## Background
Pipeline, forest and border patrols need an electric fixed-wing observation drone that takes off and lands vertically, because they work from clearings and tracks without a runway. They buy through dealers, who demonstrate it, train the crews and exchange damaged parts. The maker builds light unmanned aircraft in small batches. It has no laminating shop, and no budget for hard moulds.

## Goals
- Carry a stabilised camera that turns all the way round, looks from 20° above the horizon to straight down, and stays level in a 30° bank.
- Take other payloads of up to 8 kg in the camera's place.
- Cruise for 4.2 hours with the camera, on 420 W from a 44.4 V supply that suits the dealers' chargers.
- Fly at 80 to 126 km/h.
- Be ready to fly within 10 minutes of leaving the vehicle, with two people and hand tools.

## Constraints
- Span 3.3 m. No part longer than 2.0 m when packed.
- 17 kg ready to fly with the camera; 24 kg at take-off at most.
- Pull-ups of 3.8 g at 24 kg.
- Touchdown at 1 m/s at 24 kg. The camera stays at least 50 mm clear of flat ground.
- Light rain, and air from −10 to 40 °C.
- 120 aircraft a year.
- Works cost below €15,000, without camera sensors and radio.

The designer's answer:

## What 24 kg asks of rotors, wing and battery

Four rotors must each hold 24 × 9.81 / 4 = 59 N. With 559 mm propellers the ideal power is 583 W each, 2.3 kW in all. At an overall efficiency of 0.62 that is 3.8 kW, or about 85 A at 44.4 V.

The wing has about 0.81 m². At 80 km/h and 24 kg it needs a lift coefficient of 235 / (303 × 0.81) = 0.96, which the cambered 12.5% section should give.

Two 22.2 V, 40 Ah packs in series hold 1,776 Wh and weigh 7 kg. That is 4.2 h at 420 W only if nothing goes into hover or reserve.

## Separate propellers for lifting and cruising

| Layout | At the brief's limits | Verdict |
|---|---|---|
| Tail-sitter | A 10 m/s wind on 0.81 m² of upright wing pushes with about 60 N, a quarter of the weight | Lost: hard to land in a clearing |
| Tilting lift rotors | Pitch 188 mm at 6,290 rpm advances at 20 m/s, or 71 km/h | Lost: below the slowest cruise without variable pitch |
| Four fixed lift rotors and a pusher | Each propeller suits its own job | Chosen, though the lift drives are dead weight in cruise |

The lift rotors stand 940 mm apart across and 864 mm along. Their centre is at y 660, ahead of the wing's quarter chord, so the V-tail is set 4° nose down for trim. The rear motors lean back 4°, and their blades pass about 30 mm over the wing.

## A wing without a laminating shop

| Construction | Result |
|---|---|
| Bought-in carbon sandwich | Lightest, but needs moulds for every panel and much outside labour |
| Sintered nylon throughout | No tools, but a 1.45 m panel must be built and joined in sections |
| Formed skins on ribs and metal tubes | Cheap one-sided tools and short bench work; heavier |

The cost aim decides for the third. The load path is aluminium tube. At 3.8 g each wing panel lifts about 389 N, centred 0.63 m from its root: 244 N m. The joiner, 24.94 mm with a 1.97 mm wall, has a section modulus of 757 mm³ and sees 322 MPa, against a yield of 503 MPa for 7075-T6. The 18 mm outer spar sees about 270 MPa where it leaves the root spar.

The plastic skins grow more than the metal. They are fixed to the spar at the root only, and may slide 1 mm at the metal rib 0.3 m out. At 0.072 mm per metre and kelvin, this covers 46 K either way. Seven windowed stringers hold the 0.95 mm skins apart.

| Pieces | Material | Process and what it asks |
|---|---|---|
| Fuselage shells, wing skins | ASA | Vacuum-formed; halves that leave a one-sided tool |
| Fuselage fittings, hatches, tail panels, control surfaces, camera housing | PA12 | Sintered without tools; bosses and pockets built in |
| Nose, main and tail frames; ribs 1 to 7 | Plywood; rib 2 in 7075-T6 | Laser-cut flat |
| Spars, joiners, rear strut | 7075-T6 | Sawn tube; joiners and tip spars ground to fit |
| Booms, arms, saddles, mounts, collars | 6061-T6 | Sawn, turned or milled |
| Front arch | 7075-T6 | Laser-cut from plate, rolled |
| Trays, payload plate | 5052-H32 | Laser-cut; only the battery tray is bent |
| Battery pads, hatch and drum seals | Foam | Laser-cut |

## Rotor arms that come off

Fixed booms would leave each wing about 0.9 m deep in the vehicle. So a short boom stays under the wing, and an arm plugs into each end. A threaded collar pulls on a flange turned on the arm itself, so no glued ring can pull off it. The sockets are glued to the boom, each with a set screw. Each arm is keyed at its own angle and stands upright only in its own socket.

At peak torque a rotor lifts about 59 × 2.9 / 1.6 = 107 N. With 110 N, the front arm carries 110 × 0.319 = 35 N m at its mouth. Its 25 × 1.5 mm tube sees 57 MPa. The boom, of the same tube, carries 110 × 0.507 = 56 N m at its front saddle, or 91 MPa. The keel screw's hole there lies on the tension side and can treble that locally, to about the 276 MPa at which 6061-T6 yields, so it must move to the tube's flank. Two saddles pass the boom's load to the spars. A metal rib ties them together, and the root rib takes the boom's torque across to a rear pin.

Each wing's joiner and rear pin slide into sockets in the fuselage. A 24° ramp lifts a sprung pin, which then drops in by itself.

## Torque at each axis

| Axis | Needed | Drive gives, rated / peak |
|---|---|---|
| Lift rotor | 583 / 0.7 = 833 W at about 4,900 rpm: 1.6 N m | 1.6 / 2.9 N m |
| Pusher at 126 km/h | About 24 N of drag and 0.7 efficiency: 2.1 N m at 5,400 rpm | 2.4 / 2.7 N m |
| Aileron, 20° | About 0.22 N m, estimated | 0.7 / 2.2 N m |
| Ruddervator, 25° | About 0.12 N m, estimated | 0.7 / 2.2 N m |
| Camera pan | About 0.2 N m of wind, estimated | 0.25 / 0.45 N m |
| Camera roll, tilt | Balanced; friction and gusts | 0.1 / 0.2 N m |

Lift motors and pusher drive directly, and their own bearings take the thrust. Arm and horn on each control surface are both 14 mm, so the servo's torque reaches the hinge 1:1. A brass cap opposite the tilt motor balances the camera about its roll axis. A 6802 bearing carries the drum's other side.

## The camera and its bay

The ball hangs from a plate that rests on four silicone dampers. These stand on a second plate, which four screws hold in the belly. Another payload uses the same screws and the same 12-way connector. A slip ring allows endless pan. Sensors and encoder make 4 + 1 + 2 + 3 = 10 W in a sealed ball, so their shelf leads the heat to a finned dome on its back.

## Legs under a low camera

A sprung arch in front and one rear leg leave the ball 124 − 66 = 58 mm above the floor. The arch is 6 mm plate, bent to 51 mm inside at the knees, or 8.5 thicknesses. Its stress at touchdown is estimated at 440 MPa, against 503. The feet are only 292 mm apart, which keeps the arch light but makes a narrow stance. A gust could tip the aircraft while its rotors turn, so the feet must stand wider: how far has to be worked out from side wind and slope, and the longer lever asks for a heavier arch.

## Power, leads and rain

A slow 200 A fuse guards the main feed; full thrust with the pusher draws 4 × 58 + 50 = 282 A for seconds. The controls are tapped ahead of it, through their own fuse, and outlive it. With the main fuse alone, a shorted motor branch could stop all five motors. So each wing's feed has a slow 100 A fuse on the power board, which carries 2 × 58 = 116 A for the same seconds, and the pusher's has one of 60 A for its 50 A. At half the main fuse's rating or less, they should clear first, so that the pusher outlives a short in a wing. A bench test has still to show this, and that the packs' own protection doesn't cut in before them. Power passes from fuselage to wing and from boom to arm in blind-mate connectors, and from wing to boom in a latching one. The arm's contacts are rated at 60 A for a 58 A motor, and the wing's at 120 A for 116 A, which is tight: how hot they get at full thrust in air of 40 °C has to be measured before release.

Belly scoops feed cooling air past the boards and out through the pusher's motor. The rain that they take in runs through holes under the frames to belly drains. Foam seals, squeezed by 30% at the screws, close the hatches.

## Assembly and service

Frames and fittings are bonded into the left shell, then the right shell closes the fuselage. The power and autopilot assemblies go in afterwards through the hatches, so they also come out that way. Wings are bonded in a jig. Wings, tail panels, arms and camera follow, then the packs, and the propellers last. A dealer can exchange an arm with its motor, a wing or the camera without cutting a bond.

## Check against the brief

| Target | Verdict |
|---|---|
| Span 3.3 m; packed parts to 2.0 m | Met: 3.29 m; the fuselage is longest, at 1.81 m |
| 17 kg ready with camera | Missed: about 19.6 kg, the price of doing without laminates. Will the buyer accept that, or pay for moulds and carbon panels? How much these save has still to be worked out. |
| 24 kg at take-off, 8 kg payload | Missed with full packs: about 5.6 kg. Packs of 26 Ah save 2.45 kg and allow 8 kg with next to nothing to spare, so the heavier arch may ask for smaller packs still: weigh it before choosing them. Whether the bay's inserts and bonds hold 8 × 9.81 × 3.8 = 298 N is to be tested |
| 44.4 V | Met: 2 × 22.2 V in series; whether the dealers' chargers suit these 6S packs has to be checked |
| 4.2 h on 420 W | Missed: about 500 W. Less a tenth in reserve and 190 Wh for three minutes of hover, reckoned at 24 kg, 1,408 Wh lasts 2.8 h. The full time takes (4.2 × 500 + 190) / 0.9 = 2,544 Wh, or 3 kg more of packs, which the bay can't hold. If power grows in step with weight, each added kilogram asks for 500 / 19.6 × 4.2 / 0.9 = 119 Wh, or 0.47 kg of packs, and the aircraft ends at 19.6 + 3 / (1 − 0.47) = 25.3 kg, above the take-off limit. Does the buyer accept a shorter flight, or pay for a lighter airframe and a longer bay? |
| 80 to 126 km/h | To be tested; a pusher rated at 2.0 N m would fall 5% short of the 2.1 N m for the top speed, so it is rated at 2.4 N m, which leaves 14% over, as the drag is only estimated |
| Vertical take-off and landing | Missed on the ground: the feet stand too close, and a gust could tip the aircraft. In the air to be tested; hover at 24 kg uses all of the rated torque and leaves none for wind or an off-centre load, so the lift motors need a higher rating, unless their heat in a three-minute hover at 40 °C proves harmless |
| 3.8 g | To be tested; the spars have margin, the bonds are unproven |
| Touchdown at 1 m/s | To be tested |
| Camera clearance 50 mm | 58 mm with the legs unloaded; to be tested at touchdown, when the arch springs |
| Camera view | Missed ahead, abeam and astern: pan is endless, tilt runs from 30° up to 100° down and roll ±40°, but the belly hides what lies more than about 8° up ahead and 10° up astern, and the wings what lies more than about 9° up abeam. The legs and the pusher's blades cross parts of the view. To see 20° up under the wing tips, the ball must hang 1.6 m × (tan 20° − tan 9°) = 0.33 m lower, on longer legs that stand wider again: is that worth its weight and drag to the buyer? Even then, 20° up on the low side of a 30° bank asks for 20 + 30 = 50° of upward tilt, against 30°, and lies behind the wing: must the camera see there? |
| Rain, −10 to 40 °C | To be tested; the long battery hatch bows between its two screws and squeezes its seal least at mid-length |
| Ready in 10 minutes | To be tested |
| 120 a year | To be tested in a first batch; no piece needs a hard mould |
| €15,000 | Not costed; formed skins, tool-free nylon and stock tube serve it, but the sum has to be drawn up before release |

In hover a lost rotor brings the aircraft down, whatever the fuses save, so how far people must stand off has to be worked out.

## Feet too close

The model that follows has neither the wider stance nor its heavier arch yet, and its booms still have the front keel screw's hole on the tension side. These changes, the lift motors' rating, the contacts' heat, the cost sum and the distance that people must keep hold up its release, and so do the buyer's four answers.

design.py (build123d, millimetres) builds the pieces and their assembly, and ends with product, the parts list, where each made piece names the folder of its shop programs. Its other words: bodies: what moves as one, the first standing still; joins: how the copies of a body hold; joints: a tree, each at 0 in the pose drawn; stops: copies that meet at the end of a range; loops: pins that close a linkage; springs: their two ends; cables: drawn only; order: each copy with the way it comes from, and how far; show: about six seconds of the product at work; yearly: how many are made in a year; spec: the ratings, loads, sizes and flows of such a product; drives: what moves each axis; tools: tool points with their payload; balances: it walks, flies, swims or balances. Part 1 of 5:

FILE: design.py
"""Electric VTOL observation drone: four lift rotors on two booms, a pusher, a V-tail and a three-axis camera ball."""
import math
from bisect import bisect
from collections import namedtuple
from functools import cache

from build123d import *

# x runs toward the left wing tip, y from the nose to the tail, z up from the floor.

X, Y, Z = Vector(1, 0, 0), Vector(0, 1, 0), Vector(0, 0, 1)
CUT = Mode.SUBTRACT
BOND = 0.15  # glue line
ROUND = 0.552  # fullness of a quarter circle

# Fuselage: y, half width, belly, crown, widest line
HULL = [(0, 5, 226, 236, 231), (20, 16, 214, 247, 231), (60, 35, 203, 270, 235), (130, 60, 194, 305, 246), (230, 83, 189, 344, 262), (340, 95, 187, 372, 274),
        (460, 99, 187, 388, 282), (600, 99, 189, 395, 287), (750, 95, 194, 394, 291), (900, 83, 208, 386, 297), (1050, 66, 232, 376, 305), (1200, 52, 256, 371, 314),
        (1400, 41, 283, 370, 327), (1600, 35, 303, 373, 338), (1670, 33.5, 306.5, 373.5, 340), (1715, 32, 308, 372, 340)]
HULL_FULL = (0.58, 0.64)  # above and below the widest line
HULL_STATIONS = (0, 20, 60, 95, 130, 180, 230, 285, 340, 400, 460, 530, 600, 675, 750, 825, 900, 975, 1050, 1125, 1200, 1300, 1400, 1500, 1600, 1670, 1715)
NOSE_SEAM, TAIL_SEAM, HULL_END = 14, 1460, HULL[-1][0]  # two half shells, with a cap in front and a cone behind
SHELL_WALL, HULL_WALL, LAP, LAP_WALL = 1.47, 1.4, 8, 1.3  # 2 mm sheet as formed; printed walls, and their laps under the shells
SEAM = 8  # printed strips lap the shells' seam by this much a side
FRAME, FRAME_DEPTH, FRAME_YS = 3, 11, {"Nose frame": 244, "Main frame": 745, "Tail frame": 1340}
# Openings in both shells, seen from the side: from and to, the height of the edge, its slope, which way it opens, and the lap along that edge
Notch = namedtuple("Notch", "y0 y1 z slope way lap", defaults=[4])
DECK, KEEL, BELLY = Notch(268, 1025, 322, 0, 1, 14), Notch(298, 358, 200, 0, -1), Notch(556, 734, 222, 0, -1)
ANTENNA_PORT, LEG_PORT, COOLER_PORT, NOTCH_R = Notch(901, 935, 217, 8, -1), Notch(1098, 1158, 253, 9, -1), Notch(1199, 1315, 271, 8, -1), 10.5
TIE_DEPTH, TIE_TOP = 18, 340  # the main frame's posts, and the blocks over them that hang from the carry-through's web
TIE_STRAP, TIE_AT, TIE_LEAN, TIE_HOLES = (65, 11, 1.5), (82, 301), 5, (14, 27)  # a strap each side is bolted to post and block
PITOT_Z, PITOT_D, PITOT_OUT = HULL[0][4], 6, 32
SENSOR_DECK_Z, GNSS_Y, AIRSPEED_Y, NIPPLE_D, HOSE_XS, GROMMET_D = 252, 208, 166, 3.6, (-3, 3), 10
SILL_SIDE, SILL_END, SILL_RIB, SEAL, SEAL_GAP, HATCH_FLOOR, HATCH_WALL = 8, 16, 2, 2, 1.4, 5, 1.2
Hatch = namedtuple("Hatch", "y0 y1 half sill nose_r seal gap", defaults=[SEAL, SEAL_GAP])
BATTERY_HATCH = Hatch(280, 566, 80, DECK.z, 50, 3, 2.1)  # a thicker seal follows this long hatch as it bows between its screws
POWER_HATCH, AVIONICS_HATCH = Hatch(578, 718, 50, 370, 20), Hatch(772, 1012, 52, 350, 24)
GRIP, GRIP_RIB = (16, 24, 12), 4  # two finger wells with a rib between them
KNOB_AT, KNOB_D, KNOB, KNOB_STUD = (0, 500, 391.5), 10, 18.5, 7  # lifts the battery hatch
SCOOP = [(588, 12, 193, 209, 65), (620, 13, 192, 212, 65), (660, 11, 197, 215, 64), (705, 6, 210, 218, 62)]  # y, half width, bottom, top, x
BAY_Y, BAY_SIZE, BAY_Z, BAY_OPENING = 646, (92, 166), 206, 84  # the payload recess in the belly
BAY_SCREWS, PAYLOAD_PLUG, PAYLOAD_PLUG_Y = (34, 74), (30, 11, 9), 703  # the screws stand clear of the ball
DRAIN_D, DRAIN_X, DRAIN_YS, BAY_DRAIN_AT = 4, 13, (285, 420, 752), (52, 574)  # at each low point, for the rain that the scoops take in
LIMBER_D = 6  # half-round holes let it run to them under every frame and web
SHIELD = (69, 104, 0.5)  # closes a tray's window under its board against the spray
SWITCH_Y, SWITCH_RISE, SWITCH_D = 1211, 0.13, 7  # a share of the side's upper quarter

# Battery and avionics
PACK, PACK_X, PACK_Y, PACK_Z = (65, 205, 118), 34, 424.5, 216
PACK_PLUG, PACK_PLUG_Y, PACK_POLES, POLE_D, POLE = (36, 22, 14), 67.5, (-10, 10), 7, 12
PAD, BATTERY_TRAY, BATTERY_TRAY_HALF, TRAY_LIP, STRAP_YS = 3, 1.5, 52, 20, (388, 462)
STRAP, STRAP_SLOT, STRAP_EAR, PULL_LOOP = 25, (53.5, 62), 66, (20, 44, 9)  # the slots reach from and to
TRAY_Z, TRAY, TRAY_HALF, TRAY_YS, TRAY_BEAMS = 255, 2, 50, (738, 995), (546, 800, 983)
TRAY_SCREW_XS, GROMMET_AT = (24, 24, 41), (-41, 949)
POWER_TRAY_Z, POWER_TRAY_YS, POWER_TAB = 252.6, (538, 708), (30, 750)  # its tab slides in under the avionics tray: half width, end
FUSE, FUSE_Y, EAR, EAR_X, CLINCH_D = (60, 20, 18), 571, 3, 35.5, 4.2
SPACER, SPACER_D, SPACER_BORE, BOARD, BOARD_CORNER = 6, 6, 3.2, 1.6, 3
POWER_BOARD, POWER_Y, REGULATOR_BOARD, REGULATOR_Y, BOARD_INSET = (96, 120), 645, (86, 100), 888, 5
POWER_TERMINALS = {"battery +": (-14, -42), "battery -": (16, -42), "left +": (33, 8), "left -": (33, 30), "right +": (-33, 8), "right -": (-33, 30),
                   "pusher +": (-26, 48), "pusher -": (-8, 48), "tap": (-31, -45), "regulators": (-37, -9), "sense": (40, -7)}  # all under the power hatch
STUD_ROWS, STUD_GRID, STUD_HOLE = (6, 6, 4, 4, 4, 4, 4, 4), 2.54, 1.475  # the first eight are press-fit power terminals, each on a square of pins
FEED_FUSE_AT = (-41.5, -35)  # the regulators' fuse holder, with a hole for its peg
BRANCH_FUSE, BRANCH_FUSE_YS, BRANCH_FUSE_ENDS = (46, 14, 16), (0, 16, 32), (-15, 15)  # for the left wing, the right wing and the pusher; each end stands on a square of pins
REGULATOR_ROWS, PLUG_X = (-22.5, -4, 14.5, 33), 38.5
REGULATOR_PLUGS = {"supply": (22, -43), "autopilot": (-10, -44), "pusher": (0, 45),
                   **{name: (side * PLUG_X, y) for y, pair in zip(REGULATOR_ROWS[1:], (("left wing", "right wing"), ("radio", "camera"), ("left tail", "right tail"))) for side, name in zip((1, -1), pair)}}
AUTOPILOT, AUTOPILOT_Y, RADIO, RADIO_Y, RECEIVER, RECEIVER_Y = (72, 44, 24), 812, (60, 50, 20), 967, (36, 18, 8), 776
AUTOPILOT_SOCKETS = {"satellite": (26, -14, 6), "sense": (8, -14, 6), "receiver": (-8, -14, 3), "airspeed": (-26, -14, 4),
                     "regulators": (-14, 14, 13), "radio": (9, 14, 6), "switch": (26, 14, 3)}  # x, y and ways, for JST GH plugs
BATTERY_WIRE, MAIN_WIRE, MOTOR_WIRE, PHASE_WIRE, LEAD, THIN_LEAD, CORE = 6.5, 5.5, 4.2, 3.2, 2.5, 1.8, 1.2  # over the insulation

# Wing and tail panels: from and to, leading edge and chord at both, thickness, camber, half the trailing edge, hinge, flap, servo, its tilt
Panel = namedtuple("Panel", "x0 x1 le0 le1 c0 c1 thick camber edge hinge flap servo tilt")
WING = Panel(0, 1450, -119, -48, 341, 145, 0.125, 0.02, 1.4, 0.75, (872, 1448), 920, 3.6)
TAIL = Panel(52, 436, 1475, 1613, 174, 97, 0.12, 0, 0.8, 0.7, (78, 422), 171, 0)
ROOT_X, SPAR_Y, SPAR_Z, DIHEDRAL, INCIDENCE, SPAR_RISE = 135, 735, 362, 0.6, 1.5, 4
WING_TIP = [(1472, 3, 15, -38, 138, 0.12), (1493, 18, 45, -2, 108, 0.11), (1510, 52, 68, 78, 48, 0.1)]  # x, rise, cant, leading edge, chord, thickness
TIP_WALL = 1.3
ROOT_FAIRING = [(-30, -123, 349, 0.13, 0.018), (-55, -133, 370, 0.135, 0.012), (-82, -150, 402, 0.135, 0.004), (-118, -160, 416, 0.125, 0)]  # x, leading edge, chord, thickness, camber
SKIN, SKIN_GAP, SHELL = 0.95, 0.08, 1  # 1 mm sheet as formed; printed walls
ROOT_SPAR, OUTER_SPAR, TIP_SPAR, REAR_SPAR = (28, 1.5, 0, 560), (18, 1.5, 460, 1100), (14.8, 0.9, 1040, 1282), (10, 1, -30, 355)  # diameter, wall, from, to
REAR_SPAR_AT, JOINER, BUSH = (105, -2), (24.94, 1.97, -116, 120), 15
LEAD_IN, DOWEL_DEPTH = 1, 8
CARRY_D, CARRY_BORE, CARRY_DEPTH, CARRY_HALF = 30, 25, 120, 134.5
CONNECTOR_AT, CONNECTOR, FLOAT = (58, 6), (44, 14, 12), 0.6  # a blind-mate socket floats this far each way
BOOM_PLUG_Z, BOOM_PLUG = 1.5, 24  # angled, so that its leads drop into the boom
LATCH_AT, LATCH_FLOOR, LATCH_TRAVEL, LATCH_D, TONGUE_Z, TONGUE = (-14, -48), -17.5, 4.5, 8, 0, 5
TONGUE_NOSE, TONGUE_EDGE, TONGUE_RAMP, NECK_D, CONE_D, CONE_ZS = 16, 0.5, 24, 4, 6.6, (1, 3.6)  # the ramp's angle; the pin's cone
LATCH_PLATE, LATCH_SCREWS, LATCH_SPRING = (16, 40, 1.5), 14, (8, 21)  # spring from and to
TAIL_Z, TAIL_ANGLE = 339, 35
TAIL_SETTING = 4  # nose down, to trim a centre of gravity that lies between the rotors
TAIL_ROD, TAIL_ROD_Y, TAIL_PIN_Y, TAIL_CABLE_Y, TAIL_LOCK = (10, 10, 135), 1545, 1500, 1575, 41
TAIL_PLUG, TAIL_LEAD_D = (16, 10, 9), 7  # blind-mate, like the wing's; the leads' way behind each half
TAIL_DOWEL = 72  # clocks the rod in its panel
SPAR_FRONT, COVE_FRONT, SKIN_END, FLAP_GAP, FLAP_END, KNUCKLE, HINGE_WIRE = -16, -11, -5, 0.8, 1.5, 8, 2
SPAR_FLANGE = 2.1
HINGE_BUSH = (3, 2.03, 4)  # outside, reamed bore, length
AILERON_RANGE, TAIL_RANGE = 20, 25
LINK, HORN, HORN_T = 46, 14, 2  # arm and horn are equal: a parallelogram
COVER_Z, COVER, COVER_X, COVER_Y, COVER_INSET = -7.5, 1.5, (-20, 46), (-31, 17), 4

# Booms and lift rotors
BOOM_STATION, BOOM_DROP, TUBE_D, TUBE_WALL = 335, 30.5, 25, 1.5
MOTOR_YS, MOUTH_YS = (228, 1092), (547, 929)
REAR_TILT, SEAT_D, SEAT_RISE = 4, 46, 3.5  # the rear motors lean back, so that their blades pass 30 over the wing
SLEEVE_D, SLEEVE, SOCKET, STOP, SLEEVE_BORE, COLLAR_THREAD, COLLAR_PITCH = 30, 72, 44, 3, 25.15, 14, 1.5  # M30 x 1.5
COLLAR_D, COLLAR_LIP = 36, 2.5
FLANGE_D, FLANGE, SPIGOT_D = 28, 8, 25.08  # turned on the arm: the collar draws its flange against the sleeve
ARM_PLUG_Z, ARM_PLUG_RIM, ARM_KEY, KEY_CORNER = SOCKET - 0.5, 1, (8, 4), 1.5  # both halves stop on a rim; the plug's forked key sits in the mouth of the arm's slot
CLOCK_ZS = (26, 60)  # set screws in a sleeve: one enters the arm's slot 6 before the collar's thread starts, one clocks sleeve and socket on the boom
KEY_ANGLES = (45, 135, -45, -135)  # from the keel: each arm stands upright only in its own socket
CAP, CAP_HALF, CAP_DEPTH, CAP_EAR, CAP_SCREWS, SPLIT, BLIND = 20, 18.5, 16, 6, (15.6, 6), 0.5, 8
RIB, ROOT_RIB = 2, 14
RIB_XS = (150, BOOM_STATION - CAP_HALF - BOND - RIB / 2, 490, 690, 869, 1080, 1270)  # the second is metal, and ties the two saddles together
STRINGER, HALVING = 1.5, 4  # webs from skin to skin, halved into the ribs
STRINGERS = [(-52, 5), (-19, 7), (19, 7), (52, 5), (82, 5), (118, 5), (150, 3)]  # y and last rib: both skins stay smooth to 3.8 g and under a hand
STRINGER_CHORD, STRINGER_POST, STRINGER_WINDOW = 4, 5, 45  # what their windows leave along each skin and between them; a window's length at most
STRINGER_ARCHES = {3: (892, 974, 9.5), 4: (296, 352, 12)}  # over the servo and the boom's plug: from, to and the depth that is left
RIB_HOLE_YS, RIB_LEAD_AT = (-76, -36, 34, 66, 100), (27, 1)
NOSE_STRIP, NOSE_STRIP_BACK = (6, 1), (4, 5.3)  # tube behind the leading edge's seam, and its centre from that edge at root and tip
SKIN_PLAY, SKIN_CREEP = 0.2, 1  # the metal rib isn't bonded to the skins: they lie on it, and may slide so far as they warm
FAIRING = [(566, 18, 18, 18, 0.56), (600, 19, 18.2, 21, 0.62), (645, 20, 18.4, 31, 0.72), (705, 21, 18.6, 46, 0.85), (780, 21, 18.6, 48, 0.86), (850, 21, 18.6, 46, 0.85), (910, 18, 18, 26, 0.6)]  # y, half width, depth, height, fullness
FAIRING_SEAM, FAIRING_KEEL, BOOM_PORT, BOOM_PORT_YS = 668, 18.6, 12, (778, 804)
MOTOR_D, MOTOR, MOTOR_PCD = 80, 28, 32  # 4 x M4 on a 32 circle
MOUNT_TOP, MOUNT_DECK, MOUNT_CAP_Y, ARM_START, LOBE, PHASE_Y = 16, 3.4, 46, 28, (30, -7), -27
POD_DEPTH, POD_KEEL = 8, [(14, 15, 6), (28, 21.5, 16), (42, 21.8, 18.8), (58, 21.5, 18.6), (80, 17.5, 16.3), (100, 14.5, 14.4)]  # y, half width, depth
POD_FILLETS = (7.5, 5)  # outside, and inside, where the controller lies on the flat floor
ESC, ESC_Y, ESC_SCREWS, ESC_FINS = (28, 50, 13), -6, 21, (20, 32)
HEAT_BRIDGE, HEAT_BRIDGE_Y, GAP_PAD = (13, 38, 4), -1, 2.5  # from the controller's lid to the mount; the pad is squeezed to 1.95
PROP_R, PROP_PITCH, PROP_CONE, HUB, HUB_D, HUB_PCD, HUB_PLATE = 279.5, 188, 1, 10, 30, 20, 2  # 22 x 7.4 inch; 4 x M3 on a 20 circle
BLADE = [(0.03, 0.07, 8, 0), (0.12, 0.095, 7, 0.5), (0.24, 0.16, 5.5, 1), (0.38, 0.185, 4.5, 1), (0.58, 0.16, 3.5, 1), (0.8, 0.115, 2.4, 1), (0.94, 0.07, 1.6, 1), (1, 0.02, 1, 1)]  # radius, chord, thickness, share of the pitch

# Pusher
PUSHER_Z, BULKHEAD_Y, BULKHEAD_D, BULKHEAD, BULKHEAD_WEB = HULL[-1][4], 1672, 60, 8, 3.5
PUSHER_D, PUSHER, PUSHER_PCD, VENT_PCD, VENT_D = 54, 56, 30, 36, 12  # 4 x M4 on a 30 circle
SHROUD_SLOT, SHROUD_SLOTS = (9, 6, 32), (-50, -25, 0, 25, 50)  # let air in round the bell: width, from and to; angles from the crown
PUSHER_R, PUSHER_PITCH, PUSHER_HUB, SPINNER_D, SPINNER = 280, 406, 14, 36, 32  # 22 x 16 inch, for 126 km/h at 5400 rpm; M8 shaft
COOLER_AT, COOLER_TILT, COOLER, COOLER_SCREWS = (0, 1258, 264), 8, (38, 96, 1.5), 40

# Undercarriage and antenna
ARCH_Y, ARCH_TOP, ARCH_T, ARCH_WIDTHS = 328, 185, 6, (28, 15)  # wide at the knees, narrow at the feet
ARCH_FLAT, ARCH_KNEE, ARCH_THIGH, ARCH_BOW, ARCH_SHIN = 36, (48, 54), 6, (35, 255), 17.2  # bends: angle, radius; cold 7075-T6 wants 6 thicknesses inside, and the knee has 8.5
ARCH_BOLTS, ARCH_EAR, ARCH_FILLET = (30, 19), 12, 4  # two rows, one ahead of the spring and one behind it
SHOE_HALF, SHOE_RISE, SHOE_R = 64, 2, 7  # the black shoe between arch and belly, which stands out over both knees
BACKING, BACKING_Z, BACKING_HOLE = (14, 52, 3), 203, 5.4  # strips inside the keel, with the bolts' clinch nuts
KEEL_BEAM_X, KEEL_WEB, KEEL_FLANGE, KEEL_DRAIN_Y = 38.5, 2, (8, 2.5), 440
LEG_FOOT, LEG_RAKE, LEG, LEG_D = (0, 1154, 0.8), 6, 288, 12
LEG_WEB, LEG_WALL, LEG_RING, LEG_SPINE_Y = 4, 2.5, 12, 1046  # the socket stands in a ring frame, on a spine that starts here
ANTENNA_AT, ANTENNA_RAKE, ANTENNA, JACK_NUT = (0, 918, 208), 13, 104, 2

# Camera ball
BALL_AT, BALL_R, BALL_WALL, DRUM_HALF, DRUM_SEAM = (0, 640, 124), 66, 1.6, 42, -16
GIMBAL_D, GIMBAL, STATOR_PCD, ROTOR_PCD = 40, 22, 30, 16  # 3 x M2.5 each
PAN_D, PAN_GAP, PAN_LEAD_Y, AIR_DAM = 60, 3, 22, 6  # the pan motor holds the arm's 0.2 N m of wind at 126 km/h
PAN_FACE, ROLL_FACE, TILT_FACE, BEARING_X = 78, 75, 42.5, -47
DAMPER, DAMPER_PITCH, PLATE = 18, 64, 2
WINDOWS = [(2, -24, 35, -48), (-12, 19, 26, -52), (23, 33, 12, -44), (23, 17, 12, -44)]  # x, z, diameter, seat
SEAM_REBATE, SEAM_RIM, SEAM_LAND, DRUM_BOSS = 3.4, 1.2, 3.2, 9.4  # the front half's spigot presses a gasket into a rebate of the back half
SHELF, SHELF_HALF, SHELF_YS, SHELF_PORT = 2, 29, (-34, 44), (-8, 5)
SHELF_TAB, SHELF_DROP = (29, 37), 15  # from and to across the ball, and down from the shelf's top
ENCODER = (40, 30, 8)
SINK_D, SINK_BASE, SINK_ANGLE, SINK_R, SINK_SEAT = 80, 2, 45, 44, 0.6  # a finned dome on a flat of the drum's back; its fins fill out the ball
SINK_SLOT, SINK_PITCH, SINK_SLOTS, SINK_PIN = 5, 6.25, 13, (0, -36)
SINK_WINDOW, TONGUE_REACH, SINK_SCREWS = (-19, 21), 16, (4 * SINK_PITCH, 9)  # the shelf's tongue meets the sink through a window in the flat
VENT_AT, VENT_HOLE, MEMBRANE, DESICCANT, LEAD_SEAL = (BALL_WALL - DRUM_HALF, 22, -24), 3, (10, 0.3), (30, 20, 5), 4


def at(point, axis=Z):
    """A place whose z points along axis."""
    return Location(Plane(point, z_dir=axis))


def flip(place):
    """The same place on the right side."""
    p, over = Plane(place), lambda v: Vector(-v.X, v.Y, v.Z)
    return Location(Plane(over(p.origin), x_dir=-over(p.x_dir), z_dir=over(p.z_dir)))


def both(*places):
    return [*places, *map(flip, places)]


def within(frames, places):
    return [frame * place for frame in frames for place in places]


def circle_of(count, d, z=0, axis=Z, start=45):
    return [Rot(0, 0, start + k * 360 / count) * at((d / 2, 0, z), axis) for k in range(count)]


def corners(x, y, z=0, axis=Z):
    return [at((i * x, j * y, z), axis) for j in (-1, 1) for i in (-1, 1)]


def peg(d, z0, z1):
    return Solid.make_cylinder(d / 2, z1 - z0, Plane((0, 0, z0)))


def brick(x0, x1, y0, y1, z0, z1):
    return Solid.make_box(x1 - x0, y1 - y0, z1 - z0, Plane((x0, y0, z0)))


def slab(y0, y1, z0=0, z1=500):
    return brick(-200, 200, y0, y1, z0, z1)


def tablet(x0, x1, y0, y1, z0, z1, r, front_r=None):
    """A block with rounded upright corners."""
    face = Face(Wire.make_polygon([(x0, y0, z0), (x1, y0, z0), (x1, y1, z0), (x0, y1, z0)]))
    for y, radius in ((y0, front_r or r), (y1, r)):
        face = face.fillet_2d(radius, [v for v in face.vertices() if abs(v.Y - y) < 1e-6])
    return Solid.extrude(face, (0, 0, z1 - z0))


def bore(places, d, z0, z1):
    """Holes from z0 to z1 along each place's z. In a room they leave bosses."""
    add([place * peg(d, z0, z1) for place in places], mode=CUT)


def boss(places, d, z0, z1):
    add([place * peg(d, z0, z1) for place in places])


def lead_in(places, d):
    """Chamfers the mouths of holes that run down each place's z."""
    cone = Solid.make_cone(d / 2 - LEAD_IN, d / 2 + 2 * LEAD_IN, 3 * LEAD_IN, Plane((0, 0, -2 * LEAD_IN)))
    add([place * cone for place in places], mode=CUT)


def turned(*outline):
    """Revolves (radius, z) points about z."""
    revolve(Face(Wire.make_polygon([(r, 0, z) for r, z in outline])), Axis.Z)


def oval(y, half, z0, z1, mid, full=(ROUND, ROUND), x=0):
    """A section across y, of four cubic quarters."""
    return Wire([Edge.make_bezier((x + s * half, y, mid), (x + s * half, y, mid + k * (z - mid)), (x + s * k * half, y, z), (x, y, z))
                 for z, k in zip((z1, z0), full) for s in (1, -1)])


def girth(y):
    """Half width, belly, crown and widest line at y, on curves that never overshoot the rows."""
    k = min(max(bisect([row[0] for row in HULL], y) - 1, 0), len(HULL) - 2)
    rate = lambda i: [(v - u) / (HULL[i + 1][0] - HULL[i][0]) for u, v in zip(HULL[i], HULL[i + 1])]
    slope = lambda i: [2 * p * q / (p + q) if p * q > 0 else 0 for p, q in zip(rate(max(i - 1, 0)), rate(min(i, len(HULL) - 2)))]
    h = HULL[k + 1][0] - HULL[k][0]
    t = (y - HULL[k][0]) / h
    return [(1 + 2 * t) * (1 - t) ** 2 * a + t * (1 - t) ** 2 * h * p + t * t * (3 - 2 * t) * b + t * t * (t - 1) * h * q
            for a, b, p, q in zip(HULL[k], HULL[k + 1], slope(k), slope(k + 1))][1:]


def hull_section(y, inset=0, thickness=0):
    """With a thickness, the section that fits over all of it."""
    half, belly, crown, mid = girth(y)
    slopes = [abs(b - a) for a, b in zip(girth(y - 0.5), girth(y + 0.5))]
    d = [inset * math.hypot(1, slope) + slope * thickness / 2 for slope in slopes]
    share = min(1, y / 230, max(0, (1600 - y) / 600))  # round at the nose and at the pusher
    return oval(y, half - d[0], belly + d[1], crown - d[2], mid, [ROUND + (k - ROUND) * share for k in HULL_FULL])


@cache
def hull(inset=0):
    return Solid.make_loft([hull_section(y, inset) for y in HULL_STATIONS])


def core_of(y, y0, y1, inset, thickness=0):
    """The hull's section at y, set in, as a prism from y0 to y1."""
    return Solid.extrude(Pos(0, y0 - y, 0) * Face(hull_section(y, inset, thickness)), (0, y1 - y0, 0))


def ring_frame(y, thickness=FRAME, depth=FRAME_DEPTH):
    return slab(y - thickness / 2, y + thickness / 2) - core_of(y, y - thickness, y + thickness, depth)


def notch_frame(notch):
    return Pos(0, (notch.y0 + notch.y1) / 2, notch.z) * Rot(notch.slope, 0, 0) * Rot(0, 0 if notch.way > 0 else 180, 0)


def opening(notch, grow=0):
    """What a notch takes out; grown by LAP, it reaches as far as the laps do."""
    half = (notch.y1 - notch.y0) / 2 + grow
    return notch_frame(notch) * ALONG_X * tablet(-120, grow * notch.lap / LAP if grow > 0 else grow, -half, half, -150, 150, NOTCH_R + min(grow, 0))


def aerofoil(s, chord, thick, camber, edge):
    """Height of the mean line and half thickness at the share s of the chord: NACA four-digit, with a blunt edge."""
    return 4 * camber * s * (1 - s) * chord, 5 * thick * chord * (0.2969 * s ** 0.5 - 0.126 * s - 0.3516 * s ** 2 + 0.2843 * s ** 3 - 0.1036 * s ** 4) + edge * s


def foil_points(x, le, shape, side, inset=0, upto=1):
    def point(u):
        mean, half = aerofoil(u * u, *shape)
        return Vector(x, le + u * u * shape[0], mean + side * half)
    points = [point(0) + Y * inset]
    for k in range(1, 11):
        u = k / 10 * min(upto, 1 - max(inset, 0) / shape[0]) ** 0.5
        way = (point(u) - point(u - 1e-4)).normalized()
        points.append(point(u) + Vector(0, way.Z, -way.Y) * side * inset)
    return points


def spline(points):
    return Edge.make_spline(points, parameters=list(range(len(points))))


def foil(x, le, shape, inset=0, upto=1):
    upper, lower = (foil_points(x, le, shape, side, inset, upto) for side in (1, -1))
    return Wire([spline(upper), Edge.make_line(upper[-1], lower[-1]), spline(lower[::-1])])


def station(panel, x):
    """x, leading edge and shape of a panel's section."""
    t = (x - panel.x0) / (panel.x1 - panel.x0)
    return x, panel.le0 + t * (panel.le1 - panel.le0), (panel.c0 + t * (panel.c1 - panel.c0), panel.thick, panel.camber, panel.edge)


def panel_body(panel, x0, x1, inset=0, upto=1):
    return Solid.make_loft([foil(*station(panel, x), inset, upto) for x in (x0, x1)], ruled=True)


def inside_skin(x, y, side=1):
    """Height of the glue line inside a wing's skin, for a stringer at y."""
    _, le, shape = station(WING, x)
    front, back = (side * mean + half for mean, half in (aerofoil((y + s * STRINGER / 2 - le) / shape[0], *shape) for s in (-1, 1)))
    return side * (min(front, back) - (SKIN + BOND) * math.hypot(1, (back - front) / STRINGER))


def nose_strip_at(x):
    _, le, _ = station(WING, x)
    back = NOSE_STRIP_BACK[0] + (NOSE_STRIP_BACK[1] - NOSE_STRIP_BACK[0]) * x / WING.x1
    return Vector(x, le + back, 4 * WING.camber * back)


def hinge_point(panel, x):
    """The hinge at x, and the flap's nose radius."""
    _, le, shape = station(panel, x)
    mean, half = aerofoil(panel.hinge, *shape)
    return Vector(x, le + panel.hinge * shape[0], mean), half - 0.1


def hinge_frame(panel, x=None):
    """X along the hinge, from the flap's inner end or from x."""
    a, b = (hinge_point(panel, v)[0] for v in panel.flap)
    return Location(Plane(hinge_point(panel, x)[0] if x else a, x_dir=b - a, z_dir=(b - a).cross(Y)))


def hinge_length(panel):
    return (hinge_point(panel, panel.flap[1])[0] - hinge_point(panel, panel.flap[0])[0]).length


def knuckle_xs(panel):
    return 22, hinge_length(panel) / 2, hinge_length(panel) - 22


def servo_frame(panel):
    """On the servo's shaft, in the plane of its arm; y points at the hinge."""
    return hinge_frame(panel, panel.servo) * Rot(panel.tilt, 0, 0) * Pos(0, -LINK, 0)


# Frames, on the left side
ALONG_X, ALONG_Y = Rot(0, 90, 0), Rot(-90, 0, 0)  # a round piece's z, laid along x or y
SPAR_FRAME = Pos(ROOT_X, SPAR_Y, SPAR_Z) * Rot(0, -DIHEDRAL, 0)
CHORD_PLANE = Rot(-INCIDENCE, 0, 0) * Pos(0, 0, -SPAR_RISE)
WING_FRAME = SPAR_FRAME * CHORD_PLANE
TAIL_FRAME = Pos(0, TAIL_ROD_Y, TAIL_Z) * Rot(0, -TAIL_ANGLE, 0) * Rot(TAIL_SETTING, 0, 0) * Pos(0, -TAIL_ROD_Y, 0)
MAIN_AXIS = Pos(0, 0, SPAR_RISE) * ALONG_X  # in the wing's frame
REAR_AXIS = CHORD_PLANE.inverse() * Pos(0, *REAR_SPAR_AT) * ALONG_X
CONNECTOR_PLACE = Location(Plane((0, *CONNECTOR_AT), x_dir=Y, z_dir=X))
BOOM_CONNECTOR = Pos(RIB_XS[1] + RIB / 2, CONNECTOR_AT[0], BOOM_PLUG_Z) * ALONG_X
TAIL_CONNECTOR = Pos(TAIL.x0, TAIL_CABLE_Y, 0) * ALONG_X
PAYLOAD_CONNECTOR = Location(Plane((0, PAYLOAD_PLUG_Y, BAY_Z + PAYLOAD_PLUG[2]), x_dir=Y, z_dir=-Z))
NOSE_STRIP_ENDS = [nose_strip_at(x) for x in (ROOT_RIB + 0.5, WING.x1 - ROOT_RIB - 0.5)]
LATCH = Pos(*LATCH_AT, 0)
BOOM_FRAME = SPAR_FRAME * Pos(BOOM_STATION, -SPAR_Y, -BOOM_DROP)
SADDLE_YS = (SPAR_Y, SPAR_Y + REAR_SPAR_AT[0])
BOOM_X, _, BOOM_Z = BOOM_FRAME.position
BOOM_YS = (MOUTH_YS[0] + SOCKET + STOP + ARM_PLUG_RIM, MOUTH_YS[1] - SOCKET - STOP - ARM_PLUG_RIM)
REACHES = [abs(a - b) for a, b in zip(MOUTH_YS, MOTOR_YS)]
MOTORS = both(Pos(BOOM_X, MOTOR_YS[0], BOOM_Z), Pos(BOOM_X, MOTOR_YS[1], BOOM_Z) * Rot(0, 0, 180))  # y points at the wing
MOUTHS = [motor * Pos(0, REACHES[k % 2], 0) * ALONG_Y for k, motor in enumerate(MOTORS)]
KEYS = [Rot(0, 0, angle) for angle in KEY_ANGLES]
REAR_SEAT = Pos(0, 0, MOUNT_TOP + SEAT_RISE) * Rot(REAR_TILT, 0, 0)
SADDLES = both(*(BOOM_FRAME * Pos(0, y, 0) for y in SADDLE_YS))
CAPS = SADDLES + within(MOTORS, [Pos(0, MOUNT_CAP_Y, 0)])
LEFT_SERVOS = [WING_FRAME * servo_frame(WING), TAIL_FRAME * servo_frame(TAIL)]
PUSHER_FRAME = Pos(0, BULKHEAD_Y, PUSHER_Z) * ALONG_Y
COOLER_FRAME = Pos(COOLER_AT) * Rot(COOLER_TILT, 0, 0)
LEG_FRAME = Pos(LEG_FOOT) * Rot(LEG_RAKE, 0, 0)
LEG_RING_Y = (LEG_FRAME * Pos(0, 0, LEG - 20)).position.Y
ANTENNA_FRAME = Pos(ANTENNA_AT) * Rot(180 + ANTENNA_RAKE, 0, 0)
BALL = Pos(BALL_AT)
SINK_FRAME = Rot(-SINK_ANGLE, 0, 0) * Pos(0, 0, SINK_R)
ENCODER_FRAME = SINK_FRAME * Pos(0, 0, -SHELF) * Rot(180, 0, 0)
GIMBAL_AXES = [at((0, 0, PAN_FACE + GIMBAL), -Z), Location(Plane((0, ROLL_FACE + GIMBAL, 0), x_dir=-Z, z_dir=-Y)), Location(Plane((TILT_FACE + GIMBAL, 0, 0), x_dir=-Y, z_dir=-X))]  # pan, roll, tilt
SWITCH_SIDES = [hull_section(y).edges().sort_by(lambda edge: edge.center().X + edge.center().Z)[-1] for y in (SWITCH_Y, SWITCH_Y + 1)]
SWITCH_FRAME = at(SWITCH_SIDES[0] @ SWITCH_RISE, (SWITCH_SIDES[1] @ SWITCH_RISE - SWITCH_SIDES[0] @ SWITCH_RISE).cross(SWITCH_SIDES[0] % SWITCH_RISE)) * Pos(0, 0, 0.05)
ESC_ON_POD = Pos(0, ESC_Y, -POD_DEPTH + COOLER[2])

# Screws: each place is under the head, with z toward it. Those in metal are set in medium thread locker.
ARCH_SEATS = within([Pos(0, ARCH_Y, 0)], corners(*ARCH_BOLTS, ARCH_TOP - ARCH_T, -Z))
BATTERY_TRAY_Z = PACK_Z - PAD - BATTERY_TRAY
TIE_BACK = FRAME_YS["Main frame"] + FRAME / 2
TIE_STRAPS = [Pos(s * TIE_AT[0], TIE_BACK, TIE_AT[1]) * Rot(0, -s * TIE_LEAN, 0) * Rot(90, 0, 90) for s in (1, -1)]
FRAME_TIES = within(TIE_STRAPS, [Pos(-run, 0, FRAME) for run in TIE_HOLES])
WEB_TIES = within(TIE_STRAPS, [Pos(run, 0, TIE_BACK - SPAR_Y) for run in TIE_HOLES])
BATTERY_TRAY_SEATS = corners(36, 64)
TRAY_SEATS = [at((s * x, y, z)) for x, y, z in zip(TRAY_SCREW_XS, TRAY_BEAMS, (POWER_TRAY_Z, TRAY_Z, TRAY_Z)) for s in (-1, 1)]
POWER_POSTS, REGULATOR_POSTS = (corners(w / 2 - BOARD_INSET, l / 2 - BOARD_INSET) for w, l in (POWER_BOARD, REGULATOR_BOARD))
BOARD_POSTS = within([Pos(0, POWER_Y, POWER_TRAY_Z + TRAY)], POWER_POSTS) + within([Pos(0, REGULATOR_Y, TRAY_Z + TRAY)], REGULATOR_POSTS)
EARS = [Pos(x, 0, 0) for x in (-EAR_X, EAR_X)]
EAR_POSTS = within([Pos(0, FUSE_Y, POWER_TRAY_Z + TRAY), Pos(0, RADIO_Y, TRAY_Z + TRAY)], EARS)
POWER_NUTS, AVIONICS_NUTS = BOARD_POSTS[:4] + EAR_POSTS[:2], BOARD_POSTS[4:] + EAR_POSTS[2:]
KNOB_SEAT = at(KNOB_AT)
BAY_SEATS = within([Pos(0, BAY_Y, 0)], corners(*BAY_SCREWS, BAY_Z, -Z))
LATCH_SEATS = [LATCH * at((0, y, LATCH_FLOOR), -Z) for y in (-LATCH_SCREWS, LATCH_SCREWS)]
TONGUE_SEAT = at((7, LATCH_AT[1], TONGUE_Z + TONGUE + 2))
TAIL_LOCK_SEAT = at((TAIL_LOCK, TAIL_ROD_Y, -8), -Z)
TAIL_DOWEL_SEAT = at((TAIL_DOWEL, TAIL_ROD_Y, -DOWEL_DEPTH))
CAP_SEATS = corners(*CAP_SCREWS, -CAP_EAR, -Z)
KEEL_SEAT = at((0, 0, -FAIRING_KEEL), -Z)
POD_SEATS = [at((s * LOBE[0], LOBE[1], -4), -Z) for s in (-1, 1)]
ESC_SEATS = [at((0, y, -COOLER[2]), -Z) for y in (-ESC_SCREWS, ESC_SCREWS)]
COOLER_SEATS = [at((0, y, -COOLER[2]), -Z) for y in (-COOLER_SCREWS, COOLER_SCREWS)]
MOTOR_SEATS = circle_of(4, MOTOR_PCD, -MOUNT_DECK, -Z)
HUB_SEATS = circle_of(4, HUB_PCD, HUB + HUB_PLATE)
PUSHER_HUB_SEATS = circle_of(4, HUB_PCD, PUSHER + PUSHER_HUB + HUB_PLATE)
PUSHER_SEATS = circle_of(4, PUSHER_PCD, -BULKHEAD_WEB, -Z)
BULKHEAD_SEATS = circle_of(4, BULKHEAD_D + 5, -BULKHEAD / 2, X)
COVER_SEATS = [at((x, y, COVER_Z - COVER), -Z) for x in (COVER_X[0] + COVER_INSET, COVER_X[1] - COVER_INSET) for y in (COVER_Y[0] + COVER_INSET, COVER_Y[1] - COVER_INSET)]
LUG_SEATS = [at((30, y, 1)) for y in (-26.5, 10.5)]
STATOR_SEATS, ROTOR_SEATS = circle_of(3, STATOR_PCD, -PLATE, -Z, 0), circle_of(3, ROTOR_PCD, GIMBAL + 4, Z, 0)
SLIP_RING_SEATS = circle_of(3, 18, 2.2, Z, 0)
DAMPER_SEATS = corners(DAMPER_PITCH / 2, DAMPER_PITCH / 2)
DRUM_SEATS = [at((x, DRUM_SEAM - 3, z), -Y) for z in (-40, 40) for x in (-36, 36)]
REBATE_Y = DRUM_SEAM + SEAM_REBATE
SHELF_SEATS = [at((s * sum(SHELF_TAB) / 2, REBATE_Y - SHELF, SHELF - SHELF_DROP + 4), -Y) for s in (-1, 1)]
SINK_SEATS = corners(*SINK_SCREWS, SINK_BASE)
ZOOM_SEATS = [at((WINDOWS[0][0] + x, y, SHELF)) for x, y in ((6, -26), (-17, 12), (17, 12))]
THERMAL_SEATS = [at((WINDOWS[1][0], y, 0), -Z) for y in (-26, -8)]
TILT_STOP_SEAT = at((-DRUM_HALF, 0, 21), -X)
RANGER_SEATS = [at((WINDOWS[2][0], y, 0), -Z) for y in (-26, 0)]


def hatch_seats(hatch):
    return [at((0, y, hatch.sill)) for y in (hatch.y0 + SILL_END / 2, hatch.y1 - SILL_END / 2)]


# Fuselage
def hatch_outline(hatch, grow, z0, z1):
    return tablet(-hatch.half - grow, hatch.half + grow, hatch.y0 - grow, hatch.y1 + grow, z0, z1, 20 + grow, hatch.nose_r + grow)


def hatch_opening(hatch, grow, z0, z1):
    half = hatch.half - SILL_SIDE + grow
    return tablet(-half, half, hatch.y0 + SILL_END - grow, hatch.y1 - SILL_END + grow, z0, z1, 4 + grow, hatch.nose_r - SILL_END + grow)


def hatch_tub(hatch):
    add(hatch_outline(hatch, HULL_WALL, hatch.sill - 2, 450), mode=CUT)
    bore(hatch_seats(hatch), 11, -9, 0)


def hatch_well(hatch):
    add([hatch_outline(hatch, 0, hatch.sill, 450), hatch_opening(hatch, 0, hatch.sill - 2.5, hatch.sill + 1)], mode=CUT)
    bore(hatch_seats(hatch), 5, -7, 1)


LINER = SHELL_WALL + BOND  # what is bonded inside the shells lies this far under the skin
NOTCHES = (DECK, KEEL, BELLY, ANTENNA_PORT, LEG_PORT, COOLER_PORT)


def bilge(y, x=DRAIN_X, inset=LINER):
    """The inside of the belly at x and y."""
    quarter = hull_section(y, inset).edges().sort_by(lambda edge: edge.center().X - edge.center().Z)[-1]
    return Vector(x, y, min((quarter @ (k / 100) for k in range(101)), key=lambda point: abs(point.X - x)).Z)


def limber_holes(y, x=DRAIN_X, inset=LINER):
    bore(both(at(bilge(y, x, inset), Y)), LIMBER_D, -FRAME, FRAME)


DRAINS = [at(bilge(y), -Z) for y in DRAIN_YS]


@cache
def half_shell():
    with BuildPart() as shell:
        add(hull() & brick(SKIN_GAP, 200, NOSE_SEAM, TAIL_SEAM, 0, 500))
        add(hull(SHELL_WALL), mode=CUT)
        add([opening(notch) for notch in NOTCHES], mode=CUT)
        bore(DRAINS, DRAIN_D, -1, 4)
    return shell.part


def make_left_shell():
    with BuildPart() as shell:
        add(half_shell())
        bore([SWITCH_FRAME], SWITCH_D + 0.2, -5, 1)
    return shell.part


def make_right_shell():
    return mirror(half_shell(), Plane.YZ)


FRAME_ROOM = FRAME / 2 + BOND
BELLY_STRIPS = {KEEL: (FRAME_YS["Nose frame"] + FRAME_ROOM, TRAY_BEAMS[0] - FRAME_ROOM), ANTENNA_PORT: (TRAY_BEAMS[1] + FRAME_ROOM, TRAY_BEAMS[2] - FRAME_ROOM),
                LEG_PORT: (LEG_SPINE_Y, COOLER_PORT.y0 - LAP + 1), COOLER_PORT: (COOLER_PORT.y1, FRAME_YS["Tail frame"] - FRAME_ROOM)}


def along_seam(y0, y1, way=0, grow=0):
    """Bounds a strip under the seam: on the crown (way 1), on the belly (-1) or on both."""
    mid = girth((y0 + y1) / 2)[3]
    return brick(-SEAM - grow, SEAM + grow, y0 - grow, y1 + grow, mid if way > 0 else 100, mid if way < 0 else 500)


def lap_bounds(notch, grow=0):
    bounds = opening(notch, LAP + grow)
    return bounds + along_seam(*BELLY_STRIPS[notch], -1, grow) if notch in BELLY_STRIPS else bounds


def patch(notch):
    """The skin that fills a notch, and its lap, which runs on along the seam to the next frames."""
    return [hull() & opening(notch, -BOND), hull(LINER) & lap_bounds(notch)]


def patch_room(notch, wall=LAP_WALL):
    return hull(LINER + wall) & lap_bounds(notch, 4)


def make_nose_cap():
    pitot, end = [at((0, 0, PITOT_Z), Y)], FRAME_YS["Nose frame"] - FRAME_ROOM
    with BuildPart() as cap:
        add([hull() & slab(-1, NOSE_SEAM - BOND), hull(LINER) & (slab(NOSE_SEAM - 1, NOSE_SEAM + LAP) + along_seam(NOSE_SEAM, end))])
        add(hull(LINER + LAP_WALL) & slab(NOSE_SEAM + LAP, end + 1), mode=CUT)
        boss(pitot, 11, NOSE_SEAM, 40)
        bore(pitot, PITOT_D + 0.2, -1, 41)
    return cap.part


def seam_strip(y0, y1, way):
    with BuildPart() as strip:
        add(hull(LINER) & along_seam(y0, y1, way))
        add(hull(LINER + LAP_WALL), mode=CUT)
    return strip.part


def make_crown_strip():
    return seam_strip(LEG_RING_Y + LAP + BOND, FRAME_YS["Tail frame"] - FRAME_ROOM, 1)


def make_front_crown_strip():
    return seam_strip(DECK.y1 + LAP + BOND, LEG_RING_Y - LAP - BOND, 1)


def make_belly_strip():
    return seam_strip(TRAY_BEAMS[2] + FRAME_ROOM, BELLY_STRIPS[LEG_PORT][0] - BOND, -1)


DECK_LAP_Z = DECK.z - DECK.lap


def make_frame(name):
    y = FRAME_YS[name]
    with BuildPart() as frame:
        add(core_of(y, y - FRAME / 2, y + FRAME / 2, LINER, FRAME))
        add(core_of(y, y - FRAME, y + FRAME, FRAME_DEPTH), mode=CUT)
        if DECK.y0 < y < DECK.y1:
            add(core_of(y, y - FRAME / 2, y + FRAME / 2, FRAME_DEPTH / 2) & slab(y - FRAME, y + FRAME, TRAY_Z - 12))
            add(core_of(y, y - FRAME, y + FRAME, TIE_DEPTH) & slab(y - FRAME, y + FRAME, TRAY_Z), mode=CUT)
            bore(FRAME_TIES, 3.2, -FRAME - 1, 1)
            add([slab(y - FRAME, y + FRAME, DECK_LAP_Z - BOND), brick(-POWER_TAB[0] - 0.5, POWER_TAB[0] + 0.5, y - FRAME, y + FRAME, POWER_TRAY_Z, TRAY_Z + 1)], mode=CUT)
        limber_holes(y)
    return frame.part


def make_tie_strap():
    with BuildPart() as strap:
        with BuildSketch():
            SlotOverall(*TIE_STRAP[:2])
            with Locations(*((s * run, 0) for s in (-1, 1) for run in TIE_HOLES)):
                Circle(1.6, mode=CUT)
        extrude(amount=TIE_STRAP[2])
    return strap.part


def tray_frame(y, strip_from=None):
    seats = [seat for seat in TRAY_SEATS if seat.position.Y == y]
    beam = seats[0].position.Z - 3.5  # the tray's nuts pass over it
    bounds = slab(y - FRAME / 2, y + FRAME / 2, 0, DECK_LAP_Z - BOND)
    with BuildPart() as frame:
        add(hull(LINER) & (bounds + along_seam(strip_from, y, -1) if strip_from else bounds))
        if strip_from:
            add(hull(LINER + LAP_WALL) & slab(strip_from - 1, y - FRAME / 2), mode=CUT)
        add(core_of(y, y - FRAME, y + FRAME, FRAME_DEPTH - 1) - slab(y - FRAME, y + FRAME, beam - 10, beam), mode=CUT)
        boss(seats, 10, -10, 0)
        bore(seats, 4, -7, 1)
        limber_holes(y)
    return frame.part


def make_power_tray_frame():
    return tray_frame(TRAY_BEAMS[0])


def make_front_tray_frame():
    return tray_frame(TRAY_BEAMS[1], FRAME_YS["Main frame"] + FRAME_ROOM)


def make_rear_tray_frame():
    return tray_frame(TRAY_BEAMS[2])


def make_sensor_deck():
    y1, under = FRAME_YS["Nose frame"] - FRAME / 2 - BOND, SENSOR_DECK_Z - RIB
    outline = (hull(LINER + 0.03) & slab(AIRSPEED_Y - 16, y1, under, 300)).faces().sort_by(Axis.Z)[0]
    with BuildPart() as deck:
        extrude(outline, RIB, dir=Z)
        bore([Pos(x, GNSS_Y, under) for x in (-50, 50)], 34, -1, RIB + 1)
    return deck.part


def make_keel():
    """Two flanged beams lead the front arch's loads from the nose frame to the battery tray, which they carry."""
    seats = within([Pos(0, PACK_Y, BATTERY_TRAY_Z)], BATTERY_TRAY_SEATS)
    ys, start, top = [KEEL.y0 - KEEL_WEB, *sorted({seat.position.Y for seat in seats})], BELLY_STRIPS[KEEL][0], BATTERY_TRAY_Z - 3
    x0, x1, block, (wide, thick) = KEEL_BEAM_X - KEEL_WEB / 2, KEEL_BEAM_X + KEEL_WEB / 2, ARCH_BOLTS[0] - BACKING[0] / 2, KEEL_FLANGE
    with BuildPart() as webs:
        add([slab(y - KEEL_WEB / 2, y + KEEL_WEB / 2, 0, BATTERY_TRAY_Z) for y in ys])
        add(either_side(Pos(), brick(x0, x1, start, ys[-1], 0, top), brick(x0, x0 + wide, start, KEEL_DRAIN_Y + 2 * wide, top - thick, top)))
        add(either_side(Pos(0, ARCH_Y, 0), brick(x0 - KEEL_WEB, x1, -ARCH_BOLTS[1], ARCH_BOLTS[1], 0, BACKING_Z),
                        *(brick(block, x1, y - ARCH_EAR / 2, y + ARCH_EAR / 2, 0, BACKING_Z) for y in (-ARCH_BOLTS[1], ARCH_BOLTS[1]))))
        boss(seats, 10, -40, 0)
        for y in ys:
            for x in (DRAIN_X, x1 + LIMBER_D):
                limber_holes(y, x, LINER + LAP_WALL * (y < KEEL.y1 + LAP))
        bore(both(at(bilge(KEEL_DRAIN_Y, KEEL_BEAM_X), X)), LIMBER_D, -FRAME, FRAME)
    with BuildPart() as keel:
        add(patch(KEEL))
        add(patch_room(KEEL), mode=CUT)
        add(hull(LINER + 0.02) & webs.part)
        bore(ARCH_SEATS, 4.5, ARCH_SEATS[0].position.Z - BACKING_Z - 1, 0)
        bore(seats, 4, -7, 1)
    return keel.part


def make_battery_sill():
    """Its front wall and the wing centre's close the hatch's well, so that rain in the seams runs off at the sides, outside the seal."""
    hatch = BATTERY_HATCH
    screw_y = hatch_seats(hatch)[0].position.Y
    with BuildPart() as room:
        add(patch_room(DECK))
        add(slab(0, hatch.y1 + 1, hatch.sill - 2.5, hatch.sill), mode=CUT)
        add(opening(DECK, LAP_WALL) & slab(0, hatch.y0), mode=CUT)  # front wall
        add(slab(screw_y - SILL_RIB / 2, screw_y + SILL_RIB / 2), mode=CUT)  # a rib carries the front screw
        add(slab(hatch.y1 - LAP_WALL, hatch.y1 + 1), mode=CUT)  # a lip, bonded to the wing centre, carries the rear screw
    with BuildPart() as sill:
        add(hull(LINER) & (opening(DECK, LAP) & slab(0, hatch.y1)))
        add([opening(DECK), room.part, hatch_opening(hatch, 0, hatch.sill - 3, hatch.sill + 1)], mode=CUT)
        boss(hatch_seats(hatch), 11, -9, -1)
        bore(hatch_seats(hatch), 5, -7, 1)
    return sill.part

def root_fairing(inset=0):
    rows = [station(WING, 0), *((x, le, (chord, thick, camber, WING.edge)) for x, le, chord, thick, camber in ROOT_FAIRING)]
    left = WING_FRAME * Solid.make_loft([foil(*row, inset, 0.9 if inset else 1) for row in rows])
    return [left, left.mirror(Plane.YZ)]


def scoops(inset=0):
    rows = [(y - inset * (y == SCOOP[0][0]), half - inset, z0 + inset, z1 - inset, (z0 + z1) / 2, (0.6, 0.6), x) for y, half, z0, z1, x in SCOOP]
    left = Solid.make_loft([oval(*row) for row in rows])
    return [left, left.mirror(Plane.YZ)]


def either_side(frame, *solids):
    left = [frame * solid for solid in solids]
    return left + [solid.mirror(Plane.YZ) for solid in left]


def connector_pocket(grow, z0, z1):
    w, h, _ = CONNECTOR
    return CONNECTOR_PLACE * tablet(-w / 2 - grow, w / 2 + grow, -h / 2 - grow, h / 2 + grow, z0, z1, 3 + grow)


def tail_pocket(grow, z0, z1):
    w, h, _ = TAIL_PLUG
    return TAIL_CONNECTOR * tablet(-h / 2 - grow, h / 2 + grow, -w / 2 - grow, w / 2 + grow, z0, z1, 3 + grow)


def bay_outline(grow, z0, z1):
    w, l = BAY_SIZE[0] / 2 + grow, BAY_SIZE[1] / 2 + grow
    return tablet(-w, w, BAY_Y - l, BAY_Y + l, z0, z1, 12 + grow)


CARRY_Z = SPAR_Z - CARRY_DEPTH / 2 * math.tan(math.radians(DIHEDRAL))
CARRY_FRAME = Pos(0, SPAR_Y, CARRY_Z)
CARRY_DOWEL = at((0, 0, -CARRY_D / 2), -Z)  # its one hole lies underneath: the sockets then rise at the dihedral


def make_wing_centre():
    """The fuselage hangs from it by both laps, and by the main frame's straps, which are bolted to the carry-through's web."""
    (lx, ly), front = LATCH_AT, BATTERY_HATCH.y1 + BOND
    aft = slab(front, HULL_END)
    with BuildPart() as room:
        add([hull(HULL_WALL) & (opening(DECK, -FRAME) & slab(front + FRAME, HULL_END)), hull(LINER + LAP_WALL) & slab(front - 1, DECK.y1 + 2 * LAP, DECK_LAP_Z - 1)])
        add(root_fairing(HULL_WALL))
        add(either_side(WING_FRAME, brick(-2.5, 5, -130, 230, -30, 40)), mode=CUT)
        add(either_side(WING_FRAME, MAIN_AXIS * peg(CARRY_D + 5, -24, 0), REAR_AXIS * peg(REAR_SPAR[0] + 5, REAR_SPAR[2] - 4, 0)), mode=CUT)
        add(either_side(WING_FRAME, brick(lx - 10, 0, ly - 19, ly + 19, -30, LATCH_FLOOR + 8.5), brick(lx - 10, 0, ly - 11, ly + 11, -30, TONGUE_Z + TONGUE + 3)), mode=CUT)
        add(either_side(WING_FRAME, LATCH * peg(LATCH_D + 5, 0, LATCH_SPRING[1] + 1.5), connector_pocket(1.8, -CONNECTOR[2] - FLOAT - 2, 0)), mode=CUT)
        add([ring_frame(front + 1, FRAME + 2), ring_frame(SADDLE_YS[1], 4)], mode=CUT)
        add(slab(front - 1, front + LAP_WALL), mode=CUT)  # front wall, between the battery hatch's seam and the power bay
        add([slab(SPAR_Y - 2, SPAR_Y + 2, SPAR_Z - 26), brick(-1.5, 1.5, POWER_HATCH.y1, AVIONICS_HATCH.y0, 383, 400)], mode=CUT)  # web and spine
        add(ring_frame((SPAR_Y + TIE_BACK) / 2, TIE_BACK - SPAR_Y, TIE_DEPTH) & slab(0, HULL_END, 0, TIE_TOP), mode=CUT)
        bore([CARRY_FRAME * CARRY_DOWEL], 9, -2, DOWEL_DEPTH + 1)
        hatch_tub(POWER_HATCH)
        hatch_tub(AVIONICS_HATCH)
    with BuildPart() as centre:
        add([hull() & (opening(DECK, -BOND) & aft), hull(LINER) & (lap_bounds(DECK) & aft)])
        add(root_fairing())
        add(either_side(WING_FRAME, tablet(lx - 8, lx + 8, ly - 18.5, ly + 18.5, LATCH_FLOOR, -10, 6)))
        add(room.part, mode=CUT)
        hatch_well(POWER_HATCH)
        hatch_well(AVIONICS_HATCH)
        bore(WEB_TIES, 3.2, SPAR_Y - TIE_BACK - 1, 1)
        bore([CARRY_FRAME * ALONG_X], CARRY_D + 0.3, -ROOT_X - 2, ROOT_X + 2)
        bore([CARRY_FRAME * CARRY_DOWEL], 4.1, -2, DOWEL_DEPTH + 4)
        lead_in(both(WING_FRAME * REAR_AXIS), REAR_SPAR[0] + 0.25)
        add(either_side(WING_FRAME, REAR_AXIS * peg(REAR_SPAR[0] + 0.25, REAR_SPAR[2] - 5, 1), connector_pocket(0.1, -CONNECTOR[2] - FLOAT, 1)), mode=CUT)
        add(either_side(WING_FRAME, connector_pocket(-1.5, -CONNECTOR[2] - 4, 0), brick(lx - TONGUE_NOSE - 1, 1, ly - 8.3, ly + 8.3, TONGUE_Z - 0.3, TONGUE_Z + TONGUE + 0.3)), mode=CUT)
        add(either_side(WING_FRAME, tablet(lx - 9, lx + 9, ly - 21, ly + 21, -30, LATCH_FLOOR, 7)), mode=CUT)
        bore(both(WING_FRAME * LATCH), LATCH_D + 0.25, -30, LATCH_SPRING[1])
        bore(both(WING_FRAME * LATCH), LATCH_D + 3.4, -30, LATCH_FLOOR + 1.5 + LATCH_TRAVEL)
        bore(both(*within([WING_FRAME], LATCH_SEATS)), 1.7, -7, 1)
    return centre.part


def make_payload_bay():
    half, (w, h, depth) = BAY_OPENING / 2, PAYLOAD_PLUG
    round_plug = lambda grow, z0, z1: PAYLOAD_CONNECTOR * tablet(-h / 2 - grow, h / 2 + grow, -w / 2 - grow, w / 2 + grow, z0, z1, 3 + grow)
    with BuildPart() as room:
        add(patch_room(BELLY))
        add([bay_outline(2.4, 0, BAY_Z + 3), round_plug(2.4, -depth - FLOAT - 1.5, depth)], mode=CUT)
        bore(BAY_SEATS, 10, -8, 0)
    with BuildPart() as bay:
        add(patch(BELLY))
        add(scoops())
        add(room.part, mode=CUT)
        add(scoops(1.2), mode=CUT)
        add([bay_outline(1, 0, BAY_Z), Pos(0, BALL_AT[1], 0) * tablet(-half, half, -half, half, BAY_Z - 1, BAY_Z + 4, 8)], mode=CUT)
        add([round_plug(1, -FLOAT, depth + 1), round_plug(0.1, -depth - FLOAT, 0), round_plug(-1.5, -2 * depth, 0)], mode=CUT)
        add(brick(-8, 8, BALL_AT[1], PAYLOAD_PLUG_Y, BAY_Z - 1, BAY_Z + depth), mode=CUT)  # way for the plug's leads
        bore(BAY_SEATS, 4, -7, 1)
        bore(both(Pos(*BAY_DRAIN_AT, 0)), DRAIN_D, 180, BAY_Z - 3)
    return bay.part


def make_antenna_base():
    with BuildPart() as base:
        add(patch(ANTENNA_PORT))
        add(patch_room(ANTENNA_PORT), mode=CUT)
        boss([ANTENNA_FRAME], 14, -10, 0)
        bore([ANTENNA_FRAME], 6.5, -11, 1)  # SMA bulkhead port
    return base.part


def make_leg_socket():
    """Its web closes into a flanged ring, which takes side loads into the whole shell; its spine takes those along the hull."""
    y, (start, end), top = LEG_RING_Y, BELLY_STRIPS[LEG_PORT], LEG - 2
    ring, spine = slab(y - LAP, y + LAP), [(start, 200), (end, 200), (end, girth(end)[1] + 7), (y + 12, top), (y - 12, top), (start, girth(start)[1] + 7)]
    with BuildPart() as webs:
        add(slab(y - LEG_WEB / 2, y + LEG_WEB / 2, 0, top))
        add(ring_frame(y, FRAME, LEG_RING))
        bore(both(at((27, y, top - 15), Y)), 14, -LEG_WEB, LEG_WEB)
        limber_holes(y, inset=LINER + LEG_WALL)
        extrude(Face(Wire.make_polygon([(0, *point) for point in spine])), FRAME / 2, both=True)
    with BuildPart() as socket:
        add([patch(LEG_PORT)[0], hull(LINER) & (lap_bounds(LEG_PORT) + ring)])
        add(hull(LINER + LEG_WALL), mode=CUT)
        add(hull(LINER + LAP_WALL) & slab(start, end, top), mode=CUT)
        add(hull(LINER + 0.02) & webs.part)
        boss([LEG_FRAME], LEG_D + 7, LEG - 42, LEG + 2)
        bore([LEG_FRAME], LEG_D + 0.2, 200, LEG)
    return socket.part
